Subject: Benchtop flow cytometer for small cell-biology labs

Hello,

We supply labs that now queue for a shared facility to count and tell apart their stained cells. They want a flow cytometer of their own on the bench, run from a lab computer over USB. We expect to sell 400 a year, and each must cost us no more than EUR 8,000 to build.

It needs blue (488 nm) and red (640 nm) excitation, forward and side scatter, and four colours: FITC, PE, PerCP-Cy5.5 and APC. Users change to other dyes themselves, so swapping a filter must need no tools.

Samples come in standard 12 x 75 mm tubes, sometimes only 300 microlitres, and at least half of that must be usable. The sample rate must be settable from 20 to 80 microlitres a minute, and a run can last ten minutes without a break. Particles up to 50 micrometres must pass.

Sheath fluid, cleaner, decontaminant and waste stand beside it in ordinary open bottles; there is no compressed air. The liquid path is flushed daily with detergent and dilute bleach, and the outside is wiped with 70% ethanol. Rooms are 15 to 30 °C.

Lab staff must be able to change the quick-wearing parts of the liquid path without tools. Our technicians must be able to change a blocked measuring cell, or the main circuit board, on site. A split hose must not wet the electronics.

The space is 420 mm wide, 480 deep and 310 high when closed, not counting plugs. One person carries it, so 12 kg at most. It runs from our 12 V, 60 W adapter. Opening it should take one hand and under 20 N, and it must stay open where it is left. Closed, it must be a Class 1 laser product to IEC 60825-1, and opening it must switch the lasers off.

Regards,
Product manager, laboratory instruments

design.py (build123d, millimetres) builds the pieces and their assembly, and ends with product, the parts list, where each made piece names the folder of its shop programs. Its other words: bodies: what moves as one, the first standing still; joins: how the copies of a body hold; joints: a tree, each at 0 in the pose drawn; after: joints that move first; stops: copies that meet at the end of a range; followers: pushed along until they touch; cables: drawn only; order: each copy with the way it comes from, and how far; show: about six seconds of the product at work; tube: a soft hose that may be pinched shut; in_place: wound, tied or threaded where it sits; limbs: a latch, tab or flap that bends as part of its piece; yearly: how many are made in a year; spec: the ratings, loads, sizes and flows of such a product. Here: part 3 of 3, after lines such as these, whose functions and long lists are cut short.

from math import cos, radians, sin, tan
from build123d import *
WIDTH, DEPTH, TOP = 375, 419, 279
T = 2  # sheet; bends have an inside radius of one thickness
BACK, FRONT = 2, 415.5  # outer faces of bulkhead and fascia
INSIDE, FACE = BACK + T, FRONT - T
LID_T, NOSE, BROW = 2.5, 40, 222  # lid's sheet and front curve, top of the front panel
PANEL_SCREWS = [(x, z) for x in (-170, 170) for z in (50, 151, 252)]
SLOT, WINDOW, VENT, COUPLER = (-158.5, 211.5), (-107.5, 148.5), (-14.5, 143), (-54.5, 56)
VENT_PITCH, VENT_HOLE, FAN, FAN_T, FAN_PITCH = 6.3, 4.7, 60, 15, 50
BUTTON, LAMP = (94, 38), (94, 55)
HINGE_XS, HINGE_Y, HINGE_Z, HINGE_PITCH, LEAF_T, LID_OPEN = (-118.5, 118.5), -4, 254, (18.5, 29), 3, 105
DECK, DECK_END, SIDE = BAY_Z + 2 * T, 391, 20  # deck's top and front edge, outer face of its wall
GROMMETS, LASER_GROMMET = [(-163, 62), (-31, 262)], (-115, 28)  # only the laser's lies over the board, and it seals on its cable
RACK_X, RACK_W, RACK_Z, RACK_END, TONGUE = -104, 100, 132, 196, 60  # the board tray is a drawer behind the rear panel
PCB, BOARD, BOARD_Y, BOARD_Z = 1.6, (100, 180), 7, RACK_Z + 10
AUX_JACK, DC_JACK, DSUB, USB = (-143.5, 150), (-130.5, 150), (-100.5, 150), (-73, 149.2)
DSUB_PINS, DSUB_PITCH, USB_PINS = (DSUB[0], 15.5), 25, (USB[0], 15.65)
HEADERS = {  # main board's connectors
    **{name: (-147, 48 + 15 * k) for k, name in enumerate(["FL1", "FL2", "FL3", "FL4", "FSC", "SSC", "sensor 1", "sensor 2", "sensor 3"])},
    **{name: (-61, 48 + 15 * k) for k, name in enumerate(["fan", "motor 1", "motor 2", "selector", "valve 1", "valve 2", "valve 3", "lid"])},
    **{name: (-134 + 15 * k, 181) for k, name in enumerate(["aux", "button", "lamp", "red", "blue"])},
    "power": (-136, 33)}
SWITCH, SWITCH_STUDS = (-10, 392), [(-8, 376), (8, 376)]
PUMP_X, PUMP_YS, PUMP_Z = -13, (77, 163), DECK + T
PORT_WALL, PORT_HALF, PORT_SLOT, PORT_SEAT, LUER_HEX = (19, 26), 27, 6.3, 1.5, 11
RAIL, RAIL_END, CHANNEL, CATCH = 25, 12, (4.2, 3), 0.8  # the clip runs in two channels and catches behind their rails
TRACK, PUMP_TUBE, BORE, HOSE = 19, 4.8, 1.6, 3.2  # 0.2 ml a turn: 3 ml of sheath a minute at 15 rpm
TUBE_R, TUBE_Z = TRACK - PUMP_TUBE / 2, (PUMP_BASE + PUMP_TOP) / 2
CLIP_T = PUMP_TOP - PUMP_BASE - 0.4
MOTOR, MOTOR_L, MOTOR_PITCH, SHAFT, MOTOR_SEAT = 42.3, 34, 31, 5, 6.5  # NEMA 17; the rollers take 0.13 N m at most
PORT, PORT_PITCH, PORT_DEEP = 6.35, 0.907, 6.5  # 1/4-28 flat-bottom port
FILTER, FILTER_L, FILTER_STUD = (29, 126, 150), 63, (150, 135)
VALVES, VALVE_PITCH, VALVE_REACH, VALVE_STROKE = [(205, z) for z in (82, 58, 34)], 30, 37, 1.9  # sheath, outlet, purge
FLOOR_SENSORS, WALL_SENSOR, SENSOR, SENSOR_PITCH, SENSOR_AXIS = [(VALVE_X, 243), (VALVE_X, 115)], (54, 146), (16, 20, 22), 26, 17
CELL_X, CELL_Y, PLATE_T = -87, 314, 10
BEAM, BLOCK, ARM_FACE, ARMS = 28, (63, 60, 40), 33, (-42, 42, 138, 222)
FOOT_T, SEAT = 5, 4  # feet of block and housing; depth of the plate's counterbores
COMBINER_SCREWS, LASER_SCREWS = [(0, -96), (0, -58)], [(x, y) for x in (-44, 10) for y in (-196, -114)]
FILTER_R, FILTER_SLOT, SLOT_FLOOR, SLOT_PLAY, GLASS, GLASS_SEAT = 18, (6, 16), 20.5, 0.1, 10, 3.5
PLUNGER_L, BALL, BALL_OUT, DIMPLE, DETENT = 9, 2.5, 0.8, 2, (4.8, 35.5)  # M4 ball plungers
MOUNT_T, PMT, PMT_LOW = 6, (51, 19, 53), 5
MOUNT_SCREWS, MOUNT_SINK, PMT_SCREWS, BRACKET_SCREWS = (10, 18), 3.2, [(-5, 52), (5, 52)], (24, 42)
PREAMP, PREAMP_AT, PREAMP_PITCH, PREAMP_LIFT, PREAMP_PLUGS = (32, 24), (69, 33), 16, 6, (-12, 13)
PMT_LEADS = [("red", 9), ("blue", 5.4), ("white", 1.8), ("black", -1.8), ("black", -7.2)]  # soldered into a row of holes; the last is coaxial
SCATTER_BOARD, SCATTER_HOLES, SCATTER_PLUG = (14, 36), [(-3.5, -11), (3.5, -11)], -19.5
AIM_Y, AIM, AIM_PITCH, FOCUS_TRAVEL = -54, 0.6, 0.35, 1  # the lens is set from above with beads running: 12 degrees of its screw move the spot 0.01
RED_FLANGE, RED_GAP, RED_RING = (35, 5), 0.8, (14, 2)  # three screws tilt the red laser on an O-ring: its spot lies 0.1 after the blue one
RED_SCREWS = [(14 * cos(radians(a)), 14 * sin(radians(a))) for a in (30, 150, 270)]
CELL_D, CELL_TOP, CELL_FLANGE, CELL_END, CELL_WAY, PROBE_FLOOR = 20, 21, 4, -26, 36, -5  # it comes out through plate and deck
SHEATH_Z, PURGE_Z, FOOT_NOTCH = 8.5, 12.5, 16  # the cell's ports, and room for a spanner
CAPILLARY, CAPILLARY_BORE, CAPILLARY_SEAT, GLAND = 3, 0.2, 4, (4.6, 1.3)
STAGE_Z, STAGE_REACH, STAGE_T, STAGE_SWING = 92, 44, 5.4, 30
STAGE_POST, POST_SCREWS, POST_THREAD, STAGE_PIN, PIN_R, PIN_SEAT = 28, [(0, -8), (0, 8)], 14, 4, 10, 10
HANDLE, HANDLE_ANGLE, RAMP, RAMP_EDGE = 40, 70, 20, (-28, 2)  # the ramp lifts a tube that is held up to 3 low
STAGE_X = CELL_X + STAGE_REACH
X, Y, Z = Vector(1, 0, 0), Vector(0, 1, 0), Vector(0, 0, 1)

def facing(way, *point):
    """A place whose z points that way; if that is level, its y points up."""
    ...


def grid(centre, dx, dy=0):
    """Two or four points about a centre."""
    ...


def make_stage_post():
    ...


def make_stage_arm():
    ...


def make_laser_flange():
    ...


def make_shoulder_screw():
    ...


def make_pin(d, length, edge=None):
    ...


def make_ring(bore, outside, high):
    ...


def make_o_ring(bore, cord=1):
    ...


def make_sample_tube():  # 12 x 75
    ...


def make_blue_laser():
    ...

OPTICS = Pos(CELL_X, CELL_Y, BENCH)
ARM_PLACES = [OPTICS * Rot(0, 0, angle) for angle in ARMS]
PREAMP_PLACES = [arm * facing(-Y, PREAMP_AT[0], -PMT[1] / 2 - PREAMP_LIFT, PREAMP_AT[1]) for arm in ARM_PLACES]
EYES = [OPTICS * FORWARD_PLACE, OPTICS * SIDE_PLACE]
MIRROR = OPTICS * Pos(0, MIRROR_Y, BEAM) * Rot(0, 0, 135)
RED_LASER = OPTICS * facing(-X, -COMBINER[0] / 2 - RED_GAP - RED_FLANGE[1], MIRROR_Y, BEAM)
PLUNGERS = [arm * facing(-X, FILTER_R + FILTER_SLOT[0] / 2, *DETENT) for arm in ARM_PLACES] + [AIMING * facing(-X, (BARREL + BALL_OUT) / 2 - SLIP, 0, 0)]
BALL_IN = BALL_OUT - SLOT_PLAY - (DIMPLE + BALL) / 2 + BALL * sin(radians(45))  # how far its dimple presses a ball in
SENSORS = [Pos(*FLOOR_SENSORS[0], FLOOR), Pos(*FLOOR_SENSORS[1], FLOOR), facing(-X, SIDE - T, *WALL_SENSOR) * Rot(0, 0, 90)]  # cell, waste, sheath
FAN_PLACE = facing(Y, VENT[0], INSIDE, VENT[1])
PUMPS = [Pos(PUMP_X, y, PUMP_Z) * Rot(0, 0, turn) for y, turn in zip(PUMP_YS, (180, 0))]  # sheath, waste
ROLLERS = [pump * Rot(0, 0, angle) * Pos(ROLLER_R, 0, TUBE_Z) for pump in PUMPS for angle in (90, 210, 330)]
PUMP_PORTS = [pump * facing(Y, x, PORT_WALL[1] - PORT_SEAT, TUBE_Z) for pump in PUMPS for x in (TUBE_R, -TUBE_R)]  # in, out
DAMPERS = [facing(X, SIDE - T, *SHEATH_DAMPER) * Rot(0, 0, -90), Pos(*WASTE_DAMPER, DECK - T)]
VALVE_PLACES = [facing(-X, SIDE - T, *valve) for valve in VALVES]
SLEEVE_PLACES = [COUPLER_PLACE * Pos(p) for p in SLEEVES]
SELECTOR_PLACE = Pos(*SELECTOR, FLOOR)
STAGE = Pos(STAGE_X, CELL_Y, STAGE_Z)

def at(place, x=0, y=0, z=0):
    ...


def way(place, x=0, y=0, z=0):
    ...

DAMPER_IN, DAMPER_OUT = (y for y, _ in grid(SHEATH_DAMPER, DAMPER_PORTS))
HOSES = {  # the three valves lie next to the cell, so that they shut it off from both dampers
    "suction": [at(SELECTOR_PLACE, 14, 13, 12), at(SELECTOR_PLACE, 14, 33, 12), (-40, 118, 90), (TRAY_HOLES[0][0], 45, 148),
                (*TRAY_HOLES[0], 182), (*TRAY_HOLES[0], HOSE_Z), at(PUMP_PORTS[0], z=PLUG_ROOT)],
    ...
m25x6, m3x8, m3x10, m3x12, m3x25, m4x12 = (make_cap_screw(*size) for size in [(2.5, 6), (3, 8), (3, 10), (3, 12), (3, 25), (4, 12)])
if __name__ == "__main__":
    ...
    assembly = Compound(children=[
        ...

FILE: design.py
        RED_LASER * make_laser_flange(),  # Laser flange-1
        RED_LASER * Pos(0, 0, -RED_FLANGE[1] - RED_GAP) * make_o_ring(*RED_RING),  # Flange O-ring-1
        *[RED_LASER * Pos(p) * m3x12 for p in RED_SCREWS],  # Flange screw
        OPTICS * make_blue_laser(),  # Blue laser-1
        *[OPTICS * facing(-Z, *p, SEAT + 0.5 - PLATE_T) * m4x12 for p in LASER_SCREWS],  # Laser screw
        STAGE * make_stage_post(),  # Stage post-1
        *[Pos(STAGE_X + x, CELL_Y + y, DECK) * m4x12 for x, y in POST_SCREWS],  # Post screw
        STAGE * Pos(-PIN_R, 0, -4) * make_pin(STAGE_PIN, 12),  # Stage pin-1
        STAGE * make_stage_arm(),  # Stage arm-1
        STAGE * Pos(0, 0, -5.95) * make_ring(5.3, 10, 0.5),  # Wave washer-1
        STAGE * Rot(180, 0, 0) * make_shoulder_screw(),  # Shoulder screw-1
        Pos(CELL_X, CELL_Y, STAGE_Z) * make_sample_tube(),  # Sample tube-1
    ])


def copies(name, last, first=1):
    return [f"{name}-{k}" for k in range(first, last + 1)]


def pair(name, k):
    return copies(name, 2 * k, 2 * k - 1)


def made(material, finish, *names, **more):
    return {name: {"folder": name.lower().replace(" ", "_"), "material": material, "finish": finish, **more} for name in names}


def standard(size, *names):
    return {name: {"bought": size, "material": "stainless steel 304", "finish": "stainless steel"} for name in names}


def unit(name, finish, grams, material, *threads, **more):
    return {"bought": name, "finish": finish, "grams": grams, "material": material, "threads": list(threads), **more}


def thread(male, d, pitch, start, end):
    start, end = ((0, 0, p) if isinstance(p, (int, float)) else p for p in (start, end))
    return {"male": male, "d": d, "pitch": pitch, "from": start, "to": end}


def put(names, side, travel=30):
    return {"put": [names] if isinstance(names, str) else names, "from": tuple(side), "travel": travel}


def group(name, first, *steps):
    return {"group": name, "steps": [{"put": [first]}, *steps]}


def cable(d, colour, *points):
    """A cable through these points; it leaves and arrives along its first and last stretch."""
    p = [Vector(point) for point in points]
    ahead = [(p[min(k + 1, len(p) - 1)] - p[k]) for k in range(len(p) - 1)]
    ways = [(a.normalized() + b.normalized()).normalized() for a, b in zip(ahead[:1] + ahead, ahead + ahead[-1:])]
    return {"d": d, "finish": colour + " plastic", "through": [["case", tuple(a), tuple(b)] for a, b in zip(p, ways)]}


def header(name):
    """A lead hangs in a loop, so that the board tray comes right out with all its plugs in."""
    x, high = RACK_X - 46 + 3.7 * list(HEADERS).index(name), BOARD_Z + 26
    loop = [(x, RACK_END + y, z) for y, z in [(20, high + 8), (60, high), (55, 90), (25, 90), (15, high - 8), (-10, high)]]
    return loop * (name not in ("power", "aux")) + [(*HEADERS[name], high), (*HEADERS[name], BOARD_Z + PCB + 6)]


def twin(name, *points):
    """A red and a black lead to a header's two pins."""
    return [cable(1.3, colour, *[Vector(p) + (X + Y) * side for p in [*points, *header(name)]]) for colour, side in [("red", -0.8), ("black", 0.8)]]


def down_grommet(k, dx=0, dy=0):
    x, y = [LASER_GROMMET, *GROMMETS][k]
    return [(x + dx, y + dy, DECK + dz) for dz in (5, -9)]


def pump_steps(k):
    pump = PUMPS[k - 1]
    return [
        put([f"Motor-{k}", f"Motor shaft-{k}"], -Z), put(f"Pump head-{k}", Z), put(copies("Motor screw", 4 * k, 4 * k - 3), Z),
        group(f"rotor {k}", f"Pump rotor-{k}", *[put(f"Roller-{n + 1}", way(ROLLERS[n], x=1)) for n in range(3 * k - 3, 3 * k)],
              put(copies("Roller pin", 3 * k, 3 * k - 2), Z)),
        put(f"@rotor {k}", Z), {"put": [f"Set screw-{k}"], "path": [way(pump, y=-30), (0, 0, 40)]},
        *[{"put": [name], "path": [way(pump, y=PORT_SEAT + 0.1), way(pump, x=side)]} for name, side in zip(pair("Luer socket", k), (30, -30))],
        {"put": [f"Pump tube-{k}"], "in_place": "threaded"},
        group(f"cover {k}", f"Pump cover-{k}", put(f"Pump bush-{k}", Z)), put(f"@cover {k}", Z), put(pair("Cover screw", k), Z),
        {"put": [f"Pump clip-{k}"], "path": [way(pump, y=-CLIP_TRAVEL), (0, 0, 40)]}]


def arm_steps(k):
    out, side = way(ARM_PLACES[k - 1], x=1), way(ARM_PLACES[k - 1], y=-1)
    return [
        group(f"barrel {k}", f"Lens barrel-{k}", put(f"Lens-{k}", -Vector(out))), put(f"@barrel {k}", out), put(f"Barrel screw-{k}", Z),
        put([f"Plunger body-{k}", f"Plunger ball-{k}"], out), group(f"trap {k}", f"Light trap-{k}", put(f"Lens-{6 + k}", -Vector(out))), put(f"@trap {k}", out),
        put(f"Detector mount-{k}", out), put(pair("Mount screw", k), out), put(f"Photomultiplier-{k}", out),
        put(pair("Detector screw", k), -Vector(out), 12),
        group(f"preamp {k}", f"Preamp bracket-{k}", put(pair("Preamp standoff", k), -Vector(side)), put(f"Preamp board-{k}", side),
              put(pair("Preamp screw", k), side)),
        put(f"@preamp {k}", side, 12), put(pair("Bracket washer", k), side, 10), put(pair("Bracket screw", k), side, 10)]


def joint(name, kind, point, axis, span=None, on="case", **more):
    return {"name": name, "type": kind, "on": on, "moves": name, "at": tuple(point), "axis": tuple(axis), **({"range": span} if span else {}), **more}


def act(name, moves, grip, point, by, curve):
    return {"act": name, "joint": moves, "from": curve[0][0], "to": curve[-1][0], "grip": grip, "at": point, "hold": "Shell-1", "by": by,
            "curve": curve, "source": "worked"}


SHEET, ALLOY, WHITE, BLACK = "aluminium 5052-H32", "aluminium 6061-T6", "#e4e7e9 paint", "black anodised aluminium"
HINGE_UNIT = "torque hinge 40 x 41, 1.7 N m, with stop, for M4"  # two hold the lid's 2.6 N m
FAN_UNIT = "axial fan 60 x 60 x 15, 12 V, 28 m3/h"
MOTOR_UNIT, VALVE_UNIT = "pump stepper motor, NEMA 17, 42 x 34, D shaft 5, 1.3 A a phase, 0.26 N m", "solenoid pinch valve 12 V 2 W, for tubing 1.6 x 3.2"
PLUNGER_UNIT = "ball plunger M4 x 9, slot, steel, 4 to 9 N"
BUTTON_UNIT = "panel push button 12 mm, momentary, flush, 2 A, 3 N"
DC_UNIT, AUX_UNIT = "DC barrel socket, panel 5.5 x 2.5, M8, 24 V 5 A", "jack socket 3.5 mm, stereo, panel"
HOSE_COLOURS = {"Decontaminant": "yellow", "Cleaner": "green", "Sheath": "blue", "Suction": "blue", "Filter": "blue", "Damper": "blue",
                "Pressure": "blue", "Feed": "blue", **dict.fromkeys(["Outlet", "Sensor", "Purge", "Waste", "Return", "Discharge", "Drain"], "red")}
HOSE_ENDS = {"Decontaminant hose-1": ("Coupler sleeve-4", "Selector valve-1"), "Cleaner hose-1": ("Coupler sleeve-5", "Selector valve-1"),
             "Sheath hose-1": ("Coupler sleeve-6", "Selector valve-1"), "Suction hose-1": ("Selector valve-1", "Luer plug-1"),
             "Pump tube-1": pair("Luer socket", 1), "Pressure hose-1": ("Luer plug-2", "Line sensor-2"), "Filter hose-1": ("Line sensor-2", "Luer plug-5"),
             "Damper hose-1": ("Luer socket-5", "Barb fitting-1"), "Feed hose-1": ("Barb fitting-2", "Long fitting-1"),
             "Outlet hose-1": ("Barb fitting-5", "Tee-1"), "Sensor hose-1": ("Long fitting-2", "Pressure sensor-1"),
             "Purge hose-1": ("Pressure sensor-1", "Tee-1"), "Waste hose-1": ("Tee-1", "Barb fitting-3"), "Return hose-1": ("Barb fitting-4", "Luer plug-3"),
             "Pump tube-2": pair("Luer socket", 2), "Discharge hose-1": ("Luer plug-4", "Line sensor-1"), "Drain hose-1": ("Line sensor-1", "Coupler sleeve-8")}
PINCH, CLIP_TRAVEL, TUBE_TRAVEL, FILTER_TRAVEL = 3.2, 35, 83, 21
PLUGS = [[at(place, PREAMP_PLUGS[0], 0, z) for z in (6, 14)] for place in PREAMP_PLACES]
PLUGS += [[at(eye, 0, SCATTER_PLUG, z) for z in (5, 12)] for eye in EYES]
THROUGH_WALL = [(SIDE + 12, DAMPER_OUT, VALVES[0][1] - 3.6), (SIDE - 12, DAMPER_OUT, VALVES[0][1] - 3.6), (-10, 255, 76), (-56, 262, 76), (-58, 210, 165)]

product = {
    "name": "Benchtop flow cytometer",
    "yearly": 400,
    "pieces": {
        **made(SHEET, WHITE, "Shell", "Bulkhead", "Bay wall", "Front panel", "Rear panel"),
        **made(SHEET, "#8e101c paint", "Lid"),
        **made(SHEET, "aluminium", "Chassis", "Pump tray", "Board tray", "Tray bracket", "Service door", "Preamp bracket"),
        **made("ABS", "#77797d plastic", "Fascia"),
        **made(ALLOY, BLACK, "Optical block", "Detector mount", "Filter holder", "Forward housing", "Side housing", "Combiner", "Mirror post", "Beam tube",
               "Lens barrel", "Scatter barrel", "Laser flange", "Capillary bush"),
        **made(ALLOY, "aluminium", "Optical plate", "Stage post", "Damper cover"),
        **made(ALLOY, "grey anodised aluminium", "Pump head", "Pump cover"),
        **made("acetal (POM)", "#55585c plastic", "Pump clip", "Roller"),
        **made("PVC", "black plastic", "Coupler body", "Stage arm"),
        **made("ABS", "black plastic", "Light trap"),
        **made("PVDF", "#e6dcbc plastic", "Damper block"),
        **made("PP medical", "#e6dcbc plastic", "Coupler sleeve"),
        **made("PEEK", "#b9a98c plastic", "Outlet cap", "Nozzle"),
        **made("PEEK", "#b9a98c plastic", "Flow cell", threads=[thread(False, 8, 1, CELL_END, PROBE_FLOOR - 2)]),
        **made("PEEK", "#b9a98c plastic", "Probe collar", threads=[thread(True, 8, 1, 2, 18.7)]),
        **made("stainless steel 303", "stainless steel", "Pump rotor"),
        **made("stainless steel 316", "stainless steel", "Probe needle", "Needle bush"),
        **made("quartz glass", "clear", "Capillary"),

        **made("silicone", "white rubber", "Diaphragm"),
        **made("FR4", "#14284b plastic", "Main board", "Preamp board", "Scatter board", "Side scatter board"),
        **standard("ISO7380 M4x8", "Hinge screw", "Tray screw", "Door screw"), **standard("ISO7380 M4x6", "Floor screw"),
        **standard("ISO7045 M5x10", "Panel screw", "Foot screw"),
        **standard("ISO4762 M2.5x6", "Bracket screw", "Preamp screw", "Scatter screw"),
        **standard("ISO4762 M3x8", "Board screw", "Cap screw", "Mount screw"),
        **standard("ISO4762 M3x10", "Cover screw", "Cell screw", "Detector screw"),
        **standard("ISO4762 M3x12", "Motor screw", "Block screw", "Housing screw", "Flange screw"),
        **standard("ISO4762 M3x25", "Damper screw"),
        **standard("ISO4762 M4x12", "Plate screw", "Laser screw", "Post screw"),
        **standard("ISO4026 M3x4", "Set screw", "Barrel screw"), **standard("ISO4032 M4", "Latch nut"),
        **standard("ISO7089 M3", "Lock washer", "Block washer"), **standard("ISO7089 M2.5", "Bracket washer"),
        "Latch washer": {"bought": "ISO7089 M4", "material": "stainless steel 316", "finish": "blackened steel"},
        **standard("ISO10511 M4", "Rear nut", "Fan nut", "Coupler nut", "Selector nut", "Chassis nut", "Sensor nut"),
        **standard("CLINCH M4", "Hinge nut", "Floor nut", "Plate nut", "Tray nut", "Door nut"), **standard("CLINCH M5", "Foot nut"),
        **standard("STUD M4x12", "Rear stud", "Selector stud", "Chassis stud", "Sensor stud"),
        **standard("STUD M4x18", "Coupler stud"), **standard("STUD M4x25", "Fan stud"),
        **standard("STANDOFF M3x10", "Board standoff"), **standard("STANDOFF M2.5x6", "Preamp standoff"),
        **standard("ISO2338 3x14", "Roller pin"), **standard("ISO2338 4x12", "Stage pin"), **standard("ISO2338 1.5x7", "Beam stop"),
        "Wave washer": unit("wave spring washer 5.3 x 10, free height 1.1, 80 N at 0.5", "stainless steel", 0.1, "stainless spring steel 301"),
        **{name: {"bought": f"ORING {size}", "material": "rubber EPDM"} for name, size in [
            ("Capillary seal", "3x1"), ("Probe seal", "4x1"), ("Needle seal", "1.5x1"), ("Tube O-ring", "11.5x1.5"), ("Flange O-ring", "14x2")]},
        # with the lid shut the magnet lies along the reed, 4 over the switch's sensing face
        "Lid magnet": unit("cased actuator magnet for the reed switch, 40 x 28 x 10, poles at its ends", "black plastic", 25, "PA6-GF30"),
        "Plunger body": unit(PLUNGER_UNIT, "blackened steel", 0.7, "mild steel", thread(True, 4, 0.7, -PLUNGER_L, 0)),
        "Plunger ball": unit(PLUNGER_UNIT, "hardened steel", 0.06, "hardened steel"),
        "Aiming screw": unit("fine set screw M3 x 0.35 x 8", "stainless steel", 0.3, "stainless steel 304", thread(True, 3, AIM_PITCH, 0, -8)),
        "Latch stud": unit("shoulder screw 5 x 6, M4, blackened", "blackened steel", 3.4, "stainless steel 316", thread(True, 4, 0.7, -2, -8)),
        "Screw lock": unit("D-sub screw lock 4-40, 5 high", "nickel", 0.8, "brass", thread(True, 2.85, 0.635, 0, -6)),
        "Lamp": {"bought": "LED 3"},
        "Shoulder screw": unit("shoulder screw 5 x 6, M4", "stainless steel", 3.4, "stainless steel 304", thread(True, 4, 0.7, -2, -8)),
        "Clip nut": unit("U clip nut M5, for 2 mm sheet", "zinc steel", 2, "spring steel", thread(False, 5, 0.8, -2, -6.5)),
        "Foot": unit("rubber foot 30 x 15 with moulded-in steel washer, screw hole M5, 21 kg", "black rubber", 11, "rubber"),
        "Grommet": unit("white cable grommet, bore 12, groove 16 x 2", "white rubber", 1, "rubber"),
        "Laser grommet": unit("white sealing grommet, for a cable of 6, groove 16 x 2", "white rubber", 1.4, "rubber"),
        "Hose grommet": unit("sealing grommet, bore 3.2, groove 7 x 2", "black rubber", 0.3, "rubber"),
        "Pump bush": unit("sintered bronze bush 4 x 8 x 8", "bronze", 2, "sintered bronze"),
        "Hinge fixed leaf": unit(HINGE_UNIT, "black paint", 19, "zinc"),
        "Hinge moving leaf": unit(HINGE_UNIT, "black paint", 30, "zinc"),
        "Fan frame": unit(FAN_UNIT, "black plastic", 24, "PBT-GF30"),
        "Fan rotor": unit(FAN_UNIT, "black plastic", 17, "PBT-GF30"),
        "Motor": unit(MOTOR_UNIT, "black paint", 216, "steel", *[thread(False, 3, 0.5, (*p, 0), (*p, -4.5)) for p in grid((0, 0), MOTOR_PITCH, MOTOR_PITCH)]),
        "Motor shaft": unit(MOTOR_UNIT, "stainless steel", 4, "stainless steel 303"),
        "Button body": unit(BUTTON_UNIT, "black plastic", 5, "stainless steel 304", thread(True, 12, 0.75, 0, -12)),
        "Power button": unit(BUTTON_UNIT, "#77797d plastic", 1, "stainless steel 304"),
        "Button nut": unit("panel nut M12 x 0.75", "nickel", 1, "brass", thread(False, 12, 0.75, 0, 3)),
        "Power jack": unit(DC_UNIT, "nickel", 5, "brass", thread(True, 8, 0.75, 0, 6)),
        "Power jack nut": unit("round panel nut M8 x 0.75", "nickel", 0.6, "brass", thread(False, 8, 0.75, 0, 2)),
        "Level jack": unit(AUX_UNIT, "nickel", 2, "brass", thread(True, 6, 0.5, 0, 6)),
        "Level jack nut": unit("round panel nut M6 x 0.5", "nickel", 0.4, "brass", thread(False, 6, 0.5, 0, 2)),
        "D socket": unit("D-sub socket DE-9, right angle, with 4-40 inserts", "#3a3c40 plastic", 9, "PBT-GF30",
                         *[thread(False, 2.85, 0.635, (*p, 0), (*p, -5)) for p in grid((0, 0), DSUB_PITCH)]),
        "USB socket": unit("USB type B socket, right angle", "nickel", 4, "brass"),
        "Lid switch": unit("magnetic reed interlock switch 50 x 18 x 32, normally open, 24 V 0.5 A, 20 mm from its top face", "black plastic", 35, "PA6-GF30"),
        "Selector valve": unit("three-inlet solenoid selector valve 12 V 3 W, barbs 1.6", "white plastic", 110, "PTFE"),
        "Pinch valve": unit(VALVE_UNIT, "aluminium", 55, "aluminium"),
        "Valve plunger": unit(VALVE_UNIT, "white plastic", 1, "acetal (POM)"),
        "Pressure sensor": unit("flow-through gauge pressure sensor -100 to 100 mbar, bears 3 bar, 5 V, barbs 1.6", "black plastic", 12, "PSU"),
        # one on each pump's outlet; the controller stops the pumps at 0.8 bar
        "Line sensor": unit("flow-through gauge pressure sensor 0 to 2 bar, bears 6 bar, 5 V, barbs 1.6", "black plastic", 12, "PSU"),
        "Barb fitting": unit("barb fitting 1/4-28 flat bottom, hose 1.6", "#e6dcbc plastic", 0.8, "PVDF", thread(True, PORT, PORT_PITCH, 2.2, 7.5)),
        "Long fitting": unit("extended barb fitting 1/4-28 flat bottom, hose 1.6", "#e6dcbc plastic", 2, "PVDF", thread(True, PORT, PORT_PITCH, 2.2, 9)),
        "Tee": unit("barbed tee, hose 1.6", "#e6dcbc plastic", 0.5, "PVDF"),
        "Luer socket": unit("female luer lock with hexagon 11 and panel groove, barb 1.6", "white plastic", 0.8, "PP"),
        "Luer plug": unit("male luer lock, barb 1.6", "white plastic", 0.5, "PP", thread(False, 7.8, 2.5, 7, 12.8)),
        "Sheath filter": unit("in-line membrane filter, luer locks", "white plastic", 5, "PP", thread(False, 7.8, 2.5, 7 - FILTER_L, 12.8 - FILTER_L)),
        "Filter clip": unit("nylon snap clip 13 mm, M4", "white plastic", 1, "PA6", flexible=True),
        "Pump tube": unit("silicone pump tubing 1.6 x 4.8", "#e6dcbc rubber", 1.6, "silicone", tube=PUMP_TUBE),
        **{f"{name} hose": unit("silicone tubing 1.6 x 3.2", f"{colour} rubber", 1.5, "silicone", tube=HOSE) for name, colour in HOSE_COLOURS.items()},
        "Lens": unit("singlet lens 6 mm, plano-convex, f 10 mm, glass", "clear", 0.14, "glass"),
        "Focusing lens": unit("focusing lens 6 mm, f 50 mm, glass", "clear", 0.12, "glass"),
        # four different filters under one name
        "Optical filter": unit("interference filter 10 x 3 (533/30, 585/40, 670 long-pass, 675/25)", "clear", 0.6, "glass"),
        "Scatter filter": unit("interference filter 6 x 2, 488/10", "clear", 0.14, "glass"),
        "Dichroic mirror": unit("dichroic mirror 10 x 10 x 1, passes 488 nm, reflects 640 nm", "clear", 0.25, "glass"),
        "Photomultiplier": unit("side-on photomultiplier module 19 x 53 x 51, 12 V 0.1 W", BLACK, 110, "aluminium",
                                *[thread(False, 3, 0.5, (ARM_FACE + MOUNT_T, *p), (ARM_FACE + MOUNT_T + 5, *p)) for p in PMT_SCREWS]),
        "Blue laser": unit("solid-state laser module 488 nm 20 mW, beam 0.4 wide and 3 high, 12 V 12 W", BLACK, 450, "aluminium",
                           *[thread(False, 4, 0.7, (*p, 0), (*p, 8)) for p in LASER_SCREWS]),
        "Red laser": unit("diode laser module 640 nm 15 mW, 12 V 1 W", BLACK, 35, "aluminium", thread(True, 8, 0.75, 0, -4.5)),
        "Sample tube": unit("test tube 12 x 75", "clear", 2.4, "PS", prop=True),
    },
    "bodies": {
        "case": ["Shell-1"],
        "lid": ["Lid-1", "Lid magnet-1", *copies("Hinge moving leaf", 2), *copies("Hinge screw", 8, 5), *copies("Hinge nut", 8, 5)],
        "stage": ["Stage arm-1"], "tube": ["Sample tube-1"], "button": ["Power button-1"], "fan": ["Fan rotor-1"],
        **{f"pump {k}": [f"Motor shaft-{k}", f"Pump rotor-{k}", f"Set screw-{k}", *copies("Roller pin", 3 * k, 3 * k - 2)] for k in (1, 2)},
        **{f"roller {k}": [f"Roller-{k}"] for k in range(1, 7)},
        "clip": ["Pump clip-2"],
        **{f"valve {k}": [f"Valve plunger-{k}"] for k in (1, 2, 3)},
        **{f"detent {k}": [f"Plunger ball-{k}"] for k in range(1, 5)},
        **{f"filter {k}": [f"Filter holder-{k}", f"Optical filter-{k}"] for k in range(1, 5)},
    },
    "joins": [
        # set screws, plungers, motor and flange screws and the shoulder screws go in with thread lock, which is not listed
        # spot welds on the flanges, and TIG welds at the bulkhead's tongues
        *[[a, b, "weld"] for a, b in [("Bulkhead-1", "Shell-1"), ("Bay wall-1", "Shell-1"), ("Front panel-1", "Shell-1"), ("Front panel-1", "Bay wall-1")]],
        *[[name, sheet, "press"] for sheet, names in {
            "Shell-1": copies("Foot nut", 4) + copies("Floor nut", 5) + copies("Selector stud", 2) + copies("Sensor stud", 4),
            "Bulkhead-1": copies("Hinge nut", 4) + copies("Rear stud", 3) + copies("Fan stud", 4) + copies("Coupler stud", 2),
            "Lid-1": copies("Hinge nut", 8, 5), "Front panel-1": pair("Plate nut", 2), "Board tray-1": copies("Board standoff", 4) + copies("Tray nut", 2),
            "Chassis-1": copies("Chassis stud", 11) + pair("Sensor stud", 3) + pair("Plate nut", 1) + copies("Door nut", 4),
            "Coupler body-1": copies("Coupler sleeve", 10), "Stage post-1": ["Stage pin-1"], "Flow cell-1": ["Nozzle-1"],
            **{f"Preamp bracket-{k}": pair("Preamp standoff", k) for k in range(1, 5)},
            **{f"Pump rotor-{k}": copies("Roller pin", 3 * k, 3 * k - 2) for k in (1, 2)},
            **{f"Pump cover-{k}": [f"Pump bush-{k}"] for k in (1, 2)}, **HOSE_ENDS}.items() for name in names],
        # luer tapers, which their lock threads draw tight
        *[[a, b, "press"] for a, b in zip(copies("Luer socket", 5) + ["Luer plug-5"], copies("Luer plug", 4) + 2 * ["Sheath filter-1"])],
        *[[name, "Shell-1", "clamp"] for name in copies("Clip nut", 6)],
        *[[name, "Chassis-1", "snap"] for name in copies("Grommet", 3) + copies("Hose grommet", 6) + ["Laser grommet-1"]],
        *[[name, "Pump tray-1", "snap"] for name in pair("Hose grommet", 4)],
        ["Pump clip-1", "Pump head-1", "snap"],
        ["Sheath filter-1", "Filter clip-1", "clamp"],
        ["D socket-1", "Main board-1", "solder"], ["USB socket-1", "Main board-1", "solder"],
        *[[a, b, "glue"] for a, b in [  # elastic adhesive under the fascia, epoxy elsewhere
            ("Fascia-1", "Front panel-1"), ("Lamp-1", "Front panel-1"), ("Lid magnet-1", "Lid-1"),
            ("Capillary-1", "Capillary bush-1"), ("Capillary bush-1", "Flow cell-1"), ("Probe needle-1", "Needle bush-1"), ("Needle bush-1", "Probe collar-1"),
            ("Dichroic mirror-1", "Mirror post-1"), ("Focusing lens-1", "Beam tube-1"), ("Beam stop-1", "Scatter barrel-1"),
            *zip(copies("Lens", 6) + copies("Scatter filter", 2), copies("Lens barrel", 4) + 2 * copies("Scatter barrel", 2)),
            *zip(copies("Lens", 10, 7), copies("Light trap", 4)), *zip(copies("Optical filter", 4), copies("Filter holder", 4))]],
    ],
    "joints": [
        joint("lid", "hinge", (0, HINGE_Y, HINGE_Z), X, [0, LID_OPEN], holds_by=["Hinge moving leaf-1", "Hinge fixed leaf-1"]),
        joint("stage", "hinge", at(STAGE), Z, [0, STAGE_SWING], holds_by=["Wave washer-1", "Stage arm-1"]),
        joint("tube", "slide", (CELL_X, CELL_Y, STAGE_Z), -Z, [0, TUBE_TRAVEL], loose=True, after={"stage": STAGE_SWING},
              holds_by=["Tube O-ring-1", "Sample tube-1"]),
        joint("button", "slide", (BUTTON[0], FRONT, BUTTON[1]), -Y, [0, 1.5]),
        joint("fan", "hinge", at(FAN_PLACE), Y),
        *[joint(f"pump {k + 1}", "hinge", at(place), Z) for k, place in enumerate(PUMPS)],
        *[joint(f"roller {k + 1}", "hinge", at(place), Z, on=f"pump {k // 3 + 1}") for k, place in enumerate(ROLLERS)],
        # at the end of its slide the clip is lifted out
        joint("clip", "slide", at(PUMPS[1], z=TUBE_Z), -Y, [0, CLIP_TRAVEL], loose=True, holds_by=["Pump clip-2", "Pump head-2"],
              after={"lid": LID_OPEN, "left arm": PINCH, "right arm": PINCH}),
        *[joint(f"valve {k + 1}", "slide", at(place, z=30), -X, [0, VALVE_STROKE]) for k, place in enumerate(VALVE_PLACES)],
        *[joint(f"filter {k + 1}", "slide", at(arm, FILTER_R, 0, BEAM), Z, [0, FILTER_TRAVEL], comes_out=True, after={"lid": LID_OPEN},
                holds_by=[f"Plunger ball-{k + 1}", f"Filter holder-{k + 1}"]) for k, arm in enumerate(ARM_PLACES)],
        *[joint(f"detent {k + 1}", "slide", at(place), way(place, z=-1), [-BALL_IN, BALL_OUT - BALL_IN]) for k, place in enumerate(PLUNGERS[:4])],
    ],
    "followers": [{"joint": f"detent {k}", "between": [f"Plunger ball-{k}", f"Filter holder-{k}"], "toward": -1} for k in range(1, 5)],
    "stops": [
        {"joint": "lid", "at": 0, "between": ["Lid-1", "Shell-1"]},
        {"joint": "lid", "at": LID_OPEN, "between": ["Hinge moving leaf-1", "Hinge fixed leaf-1"]},
        *[{"joint": "stage", "at": end, "between": ["Stage arm-1", "Stage pin-1"]} for end in (0, STAGE_SWING)],
    ],
    "limbs": [{"name": name, "of": "Pump clip-2", "box": [[s * RAIL - 2.5, -9, -4], [s * RAIL + 2.5, 20, CLIP_T + 1]],
               "at": at(PUMPS[1], s * (RAIL + 1), -9, TUBE_Z), "axis": [0, 0, s], "range": [0, PINCH], "after": {"lid": LID_OPEN}}
              for name, s in [("left arm", -1), ("right arm", 1)]],
    "cables": [
        *[cable(1.6, colour, *[at(arm, x, side, 42 + y / 2) for x, side in [(90, 0), (100, 0), (103, -16)]], *[at(place, PREAMP_PLUGS[1], y, z) for z in (11, PCB)])
          for arm, place in zip(ARM_PLACES, PREAMP_PLACES) for colour, y in PMT_LEADS],
        cable(3, "grey", *PLUGS[0], (-54, 250, 210), (-38, 254, 204), *down_grommet(2, -2, -3), *header("FL1")),
        cable(3, "grey", *PLUGS[1], (-8, 300, 200), (-22, 272, 199), *down_grommet(2, 2, 3), *header("FL2")),
        cable(3, "grey", *PLUGS[2], (-140, 392, 212), (-166, 380, 200), (-170, 355, 198), (-170, 110, 198), (-168, 85, 198), *down_grommet(1, -3, -2), *header("FL3")),
        cable(3, "grey", *PLUGS[3], (-166, 290, 204), (-168, 265, 204), (-168, 110, 204), (-165, 85, 204), *down_grommet(1, 3, -2), *header("FL4")),
        cable(3, "grey", *PLUGS[4], (-55, 378, 204), (-30, 350, 197), (-33, 280, 197), *down_grommet(2, -2, 3), *header("FSC")),
        cable(3, "grey", *PLUGS[5], (-170, 300, 209), (-172, 275, 209), (-172, 110, 209), (-168, 85, 209), *down_grommet(1, 0, 3), *header("SSC")),
        *[cable(2, "black", at(place, z=SENSOR[2]), at(place, z=SENSOR[2] + 7), *bends, (-52, 200, 170), *header(f"sensor {k + 1}"))
          for k, (place, bends) in enumerate(zip(SENSORS, [[(-58, 243, 55), (-58, 208, 140)], [(-49, 135, 70), (-49, 170, 140)], [(-20, 60, 146), (-46, 70, 150)]]))],
        *twin("lid", (13, SWITCH[1] - 9, 210), (13, 365, 208), (10, 290, 196), (-18, 262, 196), *down_grommet(2, 2, -3)),
        cable(6, "black", at(OPTICS, -22, -206, 22), at(OPTICS, -22, -240, 22), *down_grommet(0), *header("blue")),
        *twin("red", at(RED_LASER, z=50), at(RED_LASER, z=60), (-158, 100, 210), *down_grommet(1)),
        *[cable(3, "black", (PUMP_X - MOTOR / 2, y, 162), (-42, y, 164), *header(f"motor {k + 1}")) for k, y in enumerate(PUMP_YS)],
        *[lead for k, place in enumerate(VALVE_PLACES)
          for lead in twin(f"valve {k + 1}", at(place, x=9, z=20), at(place, x=22 + 4 * k, z=20), (-36, 140 - 12 * k, 130), (-48, 138, 162))],
        cable(3, "black", at(SELECTOR_PLACE, z=46), at(SELECTOR_PLACE, z=60), (-48, 93, 122), (-48, 93, 160), *header("selector")),
        *twin("fan", (VENT[0] - FAN / 2, 12, 155), (-50, 12, 157)),
        *[cable(2, colour, (DC_JACK[0] + x, INSIDE + T + 14, DC_JACK[1]), (DC_JACK[0] + x, 25, DC_JACK[1] + 2), *[Vector(p) + X * x for p in header("power")])
          for colour, x in [("red", 2), ("black", -2)]],
        cable(2, "black", (AUX_JACK[0], INSIDE + T + 14, AUX_JACK[1]), (AUX_JACK[0], 30, 158), *header("aux")),
        *twin("button", (BUTTON[0], FRONT - 22, BUTTON[1]), (BUTTON[0], 385, BUTTON[1]), (50, 340, 45), (45, 275, 60), *THROUGH_WALL),
        *twin("lamp", (LAMP[0], FACE - T - 4, LAMP[1]), (LAMP[0], 398, LAMP[1]), (55, 340, 55), (48, 275, 64), *THROUGH_WALL),
    ],
    "order": [
        {"put": ["Shell-1"]}, put(copies("Foot nut", 4), Z), put(copies("Floor nut", 5) + copies("Selector stud", 2) + copies("Sensor stud", 4), -Z),
        group("bulkhead", "Bulkhead-1", put(copies("Hinge nut", 4), Y), put(copies("Rear stud", 3) + copies("Fan stud", 4) + copies("Coupler stud", 2), -Y)),
        put("@bulkhead", Z, 270), put("Bay wall-1", Z, 270),
        group("front", "Front panel-1", put(pair("Plate nut", 2), -Z)), put("@front", Y, 50),
        put(copies("Foot", 4), -Z), put(copies("Foot screw", 4), -Z),
        *[{"put": [name], "path": [(-13.5 if x > 0 else 13.5, 0, 0), (0, -30, 0)]} if z < BROW else put(name, Z, 40)
          for name, (x, z) in zip(copies("Clip nut", 6), PANEL_SCREWS)],
        put("Fascia-1", Y), put(["Button body-1", "Power button-1"], Y), put(["Button nut-1", "Lamp-1"], -Y),
        put(["Fan frame-1", "Fan rotor-1"], Y), put(copies("Fan nut", 4), Y),
        group("coupler", "Coupler body-1", put("Latch washer-1", -Y), put("Latch stud-1", -Y), put("Latch nut-1", Y),
              *[put(name, -Y) for name in copies("Coupler sleeve", 10)]),
        {"put": ["@coupler"], "path": [(0, 40, 0), (0, 0, 270)]}, put(copies("Coupler nut", 2), Y),
        put(["Selector valve-1", "Pressure sensor-1", "Line sensor-1", "Tray bracket-1"], Z),
        put(copies("Selector nut", 2) + copies("Sensor nut", 4) + copies("Floor screw", 5, 4), Z),
        {"put": ["Decontaminant hose-1", "Cleaner hose-1", "Sheath hose-1"], "in_place": "threaded"},
        group("fluidics", "Chassis-1", put(copies("Chassis stud", 4) + pair("Plate nut", 1), -Z), put(copies("Chassis stud", 10, 5) + pair("Sensor stud", 3), X),
              put(["Chassis stud-11", *copies("Door nut", 4)], -X), put(copies("Grommet", 2) + copies("Hose grommet", 5) + ["Laser grommet-1"], Z),
              put(["Grommet-3", "Hose grommet-6"], X),
              *[step for k in (1, 2) for step in [
                  group(f"damper {k}", f"Damper block-{k}", put(pair("Barb fitting", k), way(DAMPERS[k - 1], z=1))),
                  *[put(name, way(DAMPERS[k - 1], z=-1)) for name in (f"@damper {k}", f"Diaphragm-{k}", f"Damper cover-{k}")],
                  put(copies("Damper screw", 4 * k, 4 * k - 3), way(DAMPERS[k - 1], z=1))]],
              *[put([f"Pinch valve-{k}", f"Valve plunger-{k}"], -X) for k in (1, 2, 3)], put("Line sensor-2", -X),
              put(copies("Chassis nut", 10, 5) + pair("Sensor nut", 3), -X), put("Filter clip-1", X), put("Chassis nut-11", X),
              group("pumps", "Pump tray-1", put(pair("Hose grommet", 4), Z), *pump_steps(1), *pump_steps(2)), put("@pumps", Z, 50), put(pair("Chassis nut", 1), Z)),
        {"put": ["@fluidics"], "path": [(0, 10.3, 0), (0, 0, 270)]}, put(copies("Rear nut", 3), Y, 10), put(copies("Floor screw", 3), Z, 270),
        put("Lid switch-1", Z), put(pair("Chassis nut", 2), Z), put("Sheath filter-1", X), put("Luer plug-5", -Y), put("Luer socket-5", Y),
        put(pair("Luer plug", 1), -Y, 10), put(pair("Luer plug", 2), Y, 10),
        group("stage", "Stage post-1", put("Stage pin-1", -Z)), put("@stage", -Z), put(copies("Post screw", 2), Z),
        group("optics", "Optical plate-1",
              group("cluster", "Optical block-1",
                    group("cell", "Flow cell-1", put("Nozzle-1", -Z, 50), put("Capillary-1", Z), put("Capillary seal-2", Z), put("Capillary bush-1", Z)),
                    put("@cell", -Z, 50), put(copies("Cell screw", 2), -Z), put("Long fitting-1", -Y), put("Long fitting-2", X),
                    group("forward barrel", "Scatter barrel-1", put("Beam stop-1", X), put("Lens-5", -Y), put("Scatter filter-1", Y)),
                    group("side barrel", "Scatter barrel-2", put("Lens-6", X), put("Scatter filter-2", -X)),
                    put("@forward barrel", Y), put("@side barrel", -X), put(pair("Barrel screw", 3), Z),
                    *[step for k in range(1, 5) for step in arm_steps(k)],
                    put("Capillary seal-1", Z), put("Outlet cap-1", Z), put(copies("Cap screw", 2), Z), put("Barb fitting-5", Z)),
              put("@cluster", Z), put(["Forward housing-1", "Side housing-1"], Z, 60), put(copies("Block washer", 6), Z), put(copies("Block screw", 6), Z),
              *[put(names, way(EYES[k], z=1)) for k, name in enumerate(["Scatter board-1", "Side scatter board-1"]) for names in (name, pair("Scatter screw", k + 1))],
              group("beam tube", "Beam tube-1", put("Focusing lens-1", -Y)), put("@beam tube", -Y),
              group("combiner", "Combiner-1", group("mirror", "Mirror post-1", put("Dichroic mirror-1", way(MIRROR, x=1))), put("@mirror", Z),
                    put("Set screw-3", X), put(["Plunger body-5", "Plunger ball-5"], X), put("Flange O-ring-1", -X), put("Laser flange-1", -X),
                    put(copies("Flange screw", 3), -X), put("Red laser-1", -X)),
              put("@combiner", -Y), put("Blue laser-1", Z), put(copies("Housing screw", 4) + copies("Laser screw", 4), -Z)),
        put("@optics", Z, 110), put(copies("Plate screw", 4), Z), put("Aiming screw-1", -X, 10), put("Set screw-4", Z),
        *[step for k in range(1, 5) for step in [group(f"filter {k}", f"Filter holder-{k}", put(f"Optical filter-{k}", way(ARM_PLACES[k - 1], x=-1))),
                                                 put(f"@filter {k}", Z)]],
        *[{"put": [f"{name.title()} hose-1"], "in_place": "threaded"} for name in HOSES],
        {"put": ["Tee-1"], "path": [(0, -30, 0), (70, 0, 0)]}, put("Service door-1", X), put(copies("Door screw", 4), X),
        group("probe", "Probe collar-1", put("Needle seal-1", -Z, 50), group("needle", "Probe needle-1", put("Needle bush-1", Z, 40)), put("@needle", -Z, 75),
              put("Tube O-ring-1", -Z), put("Probe seal-1", Z)), put("@probe", -Z, 45),
        group("electronics", "Board tray-1", put(copies("Board standoff", 4) + copies("Tray nut", 2), -Z),
              group("main board", "Main board-1", put(["D socket-1", "USB socket-1"], Z)),
              {"put": ["@main board"], "path": [(0, 8, 0), (0, 0, 10), (0, 30, 0), (0, 0, 50)]}, put(copies("Lock washer", 2), -Y),
              put(copies("Screw lock", 2), -Y), put(copies("Board screw", 4), Z),
              put(["Power jack-1", "Level jack-1"], Y, 8), put(["Power jack nut-1", "Level jack nut-1"], -Y)),
        put("@electronics", -Y, 220), put(copies("Tray screw", 2), Z),  # the leads are plugged in before the tray is pushed home
        put("Rear panel-1", -Y), put(copies("Panel screw", 6), -Y),
        put(copies("Hinge fixed leaf", 2) + copies("Hinge moving leaf", 2), -Y), put(copies("Hinge screw", 4), -Y),
        group("lid", "Lid-1", put(copies("Hinge nut", 8, 5), Y), put("Lid magnet-1", -Y)), put("@lid", Z, 70), put(copies("Hinge screw", 8, 5), -Y),
        # the user puts the tube on last, with the stage swung aside
        put("Sample tube-1", -Z, TUBE_TRAVEL), put("Stage arm-1", -Z), put("Wave washer-1", -Z), put("Shoulder screw-1", -Z),
    ],
    "show": [
        {"move": {"button": 1.5}, "seconds": 0.3}, {"move": {"button": 0}, "seconds": 0.3}, {"light": True, "seconds": 0.4},
        {"move": {"lid": LID_OPEN}, "seconds": 1.5},
        {"move": {"pump 1": -720, "pump 2": -730, "fan": 2880}, "seconds": 2.5, "steady": True},
        {"move": {"lid": 0}, "seconds": 1.5},
    ],
    "spec": {
        "size": [WIDTH, None, TOP], "volts": 12, "watts": 54, "bar": 1, "range_c": [15, 30], "meets": ["water", "bleach"],
        "wetted": ["Sample tube-1", "Probe needle-1", "Probe collar-1", "Probe seal-1", "Flow cell-1", "Capillary-1", "Capillary seal-1", "Outlet cap-1",
                   "Nozzle-1", "Capillary seal-2", "Needle seal-1", "Sheath filter-1", *HOSE_ENDS, *sorted({end for ends in HOSE_ENDS.values() for end in ends}),
                   *[copy for name in ("Damper block", "Diaphragm") for copy in copies(name, 2)]],
        "mates": [["Probe collar-1", "12x75 hole"], ["Flow cell-1", "1/4-28 port"], ["Damper block-1", "1/4-28 port"],
                  ["Luer socket-1", "luer female lock"], ["Luer plug-1", "luer male lock"]],
        "flows": [
            {"of": "water", "bar": 1, "in": at(SLEEVE_PLACES[5], z=8), "out": at(OPTICS, 1.4, 0, SHEATH_Z),
             "open": {"valve 1": 0}, "shut": {"valve 1": VALVE_STROKE}, "bore": CAPILLARY_BORE},
            {"of": "water", "bar": 1, "in": (CELL_X, CELL_Y, STAGE_Z + 4), "out": at(SLEEVE_PLACES[7], z=8),
             "open": {"valve 2": 0, "valve 3": VALVE_STROKE}, "shut": {"valve 2": VALVE_STROKE, "valve 3": VALVE_STROKE}, "bore": CAPILLARY_BORE}],
        "acts": [
            act("key press", "button", "Power button-1", (BUTTON[0], FRONT + 1.8, BUTTON[1]), ["Button body-1"], [(0, 1.5), (1, 3), (1.5, 3)]),
            act("swing the stage aside", "stage", "Stage arm-1", at(STAGE * Rot(0, 0, HANDLE_ANGLE), HANDLE, 0, -STAGE_T / 2),
                ["Wave washer-1", ["Stage arm-1", "Stage post-1"]], [(0, 6), (2, 5), (STAGE_SWING, 5)]),
            act("tube from hole", "tube", "Sample tube-1", (CELL_X, CELL_Y, STAGE_Z + 30), [["Sample tube-1", "Tube O-ring-1"]],
                [(0, 2), (16, 1.5), (17, 0), (TUBE_TRAVEL, 0)]),
            act("raise the lid", "lid", "Lid-1", (0, DEPTH, BROW + 2), ["Hinge moving leaf-1", "Hinge moving leaf-2"],
                [(0, 14.5), (30, 14), (60, 11.5), (90, 8), (LID_OPEN, 6)]),
            act("pull an optical filter", "filter 1", "Filter holder-1", at(ARM_PLACES[0], FILTER_R, 0, BEAM + 23),
                ["Plunger body-1", ["Plunger ball-1", "Filter holder-1"]], [(0, 7), (1, 3), (14, 3), (15, 0.1), (FILTER_TRAVEL, 0.1)]),
            act("pinch a pump's clip", "right arm", "Pump clip-2", at(PUMPS[1], PORT_HALF, RAIL_END + 2.5, TUBE_Z), ["Pump clip-2"], [(0, 3), (PINCH, 9)]),
            act("slide the pinched clip off", "clip", "Pump clip-2", at(PUMPS[1], PORT_HALF, RAIL_END + 2.5, TUBE_Z),
                [["Pump clip-2", "Pump head-2"], "push of the flattened tubing"], [(0, -25), (2.3, 0.1), (CLIP_TRAVEL, 0.1)]),
            {"act": "luer lock", "mate": "luer male lock", "grip": "Luer plug-3", "at": at(PUMP_PORTS[2], z=11), "hold": "Pump head-2",
             "by": [["Luer plug-3", "Luer socket-3"]], "curve": [(0, 5), (150, 10), (180, 100)], "source": "worked"},
        ],
    },
}
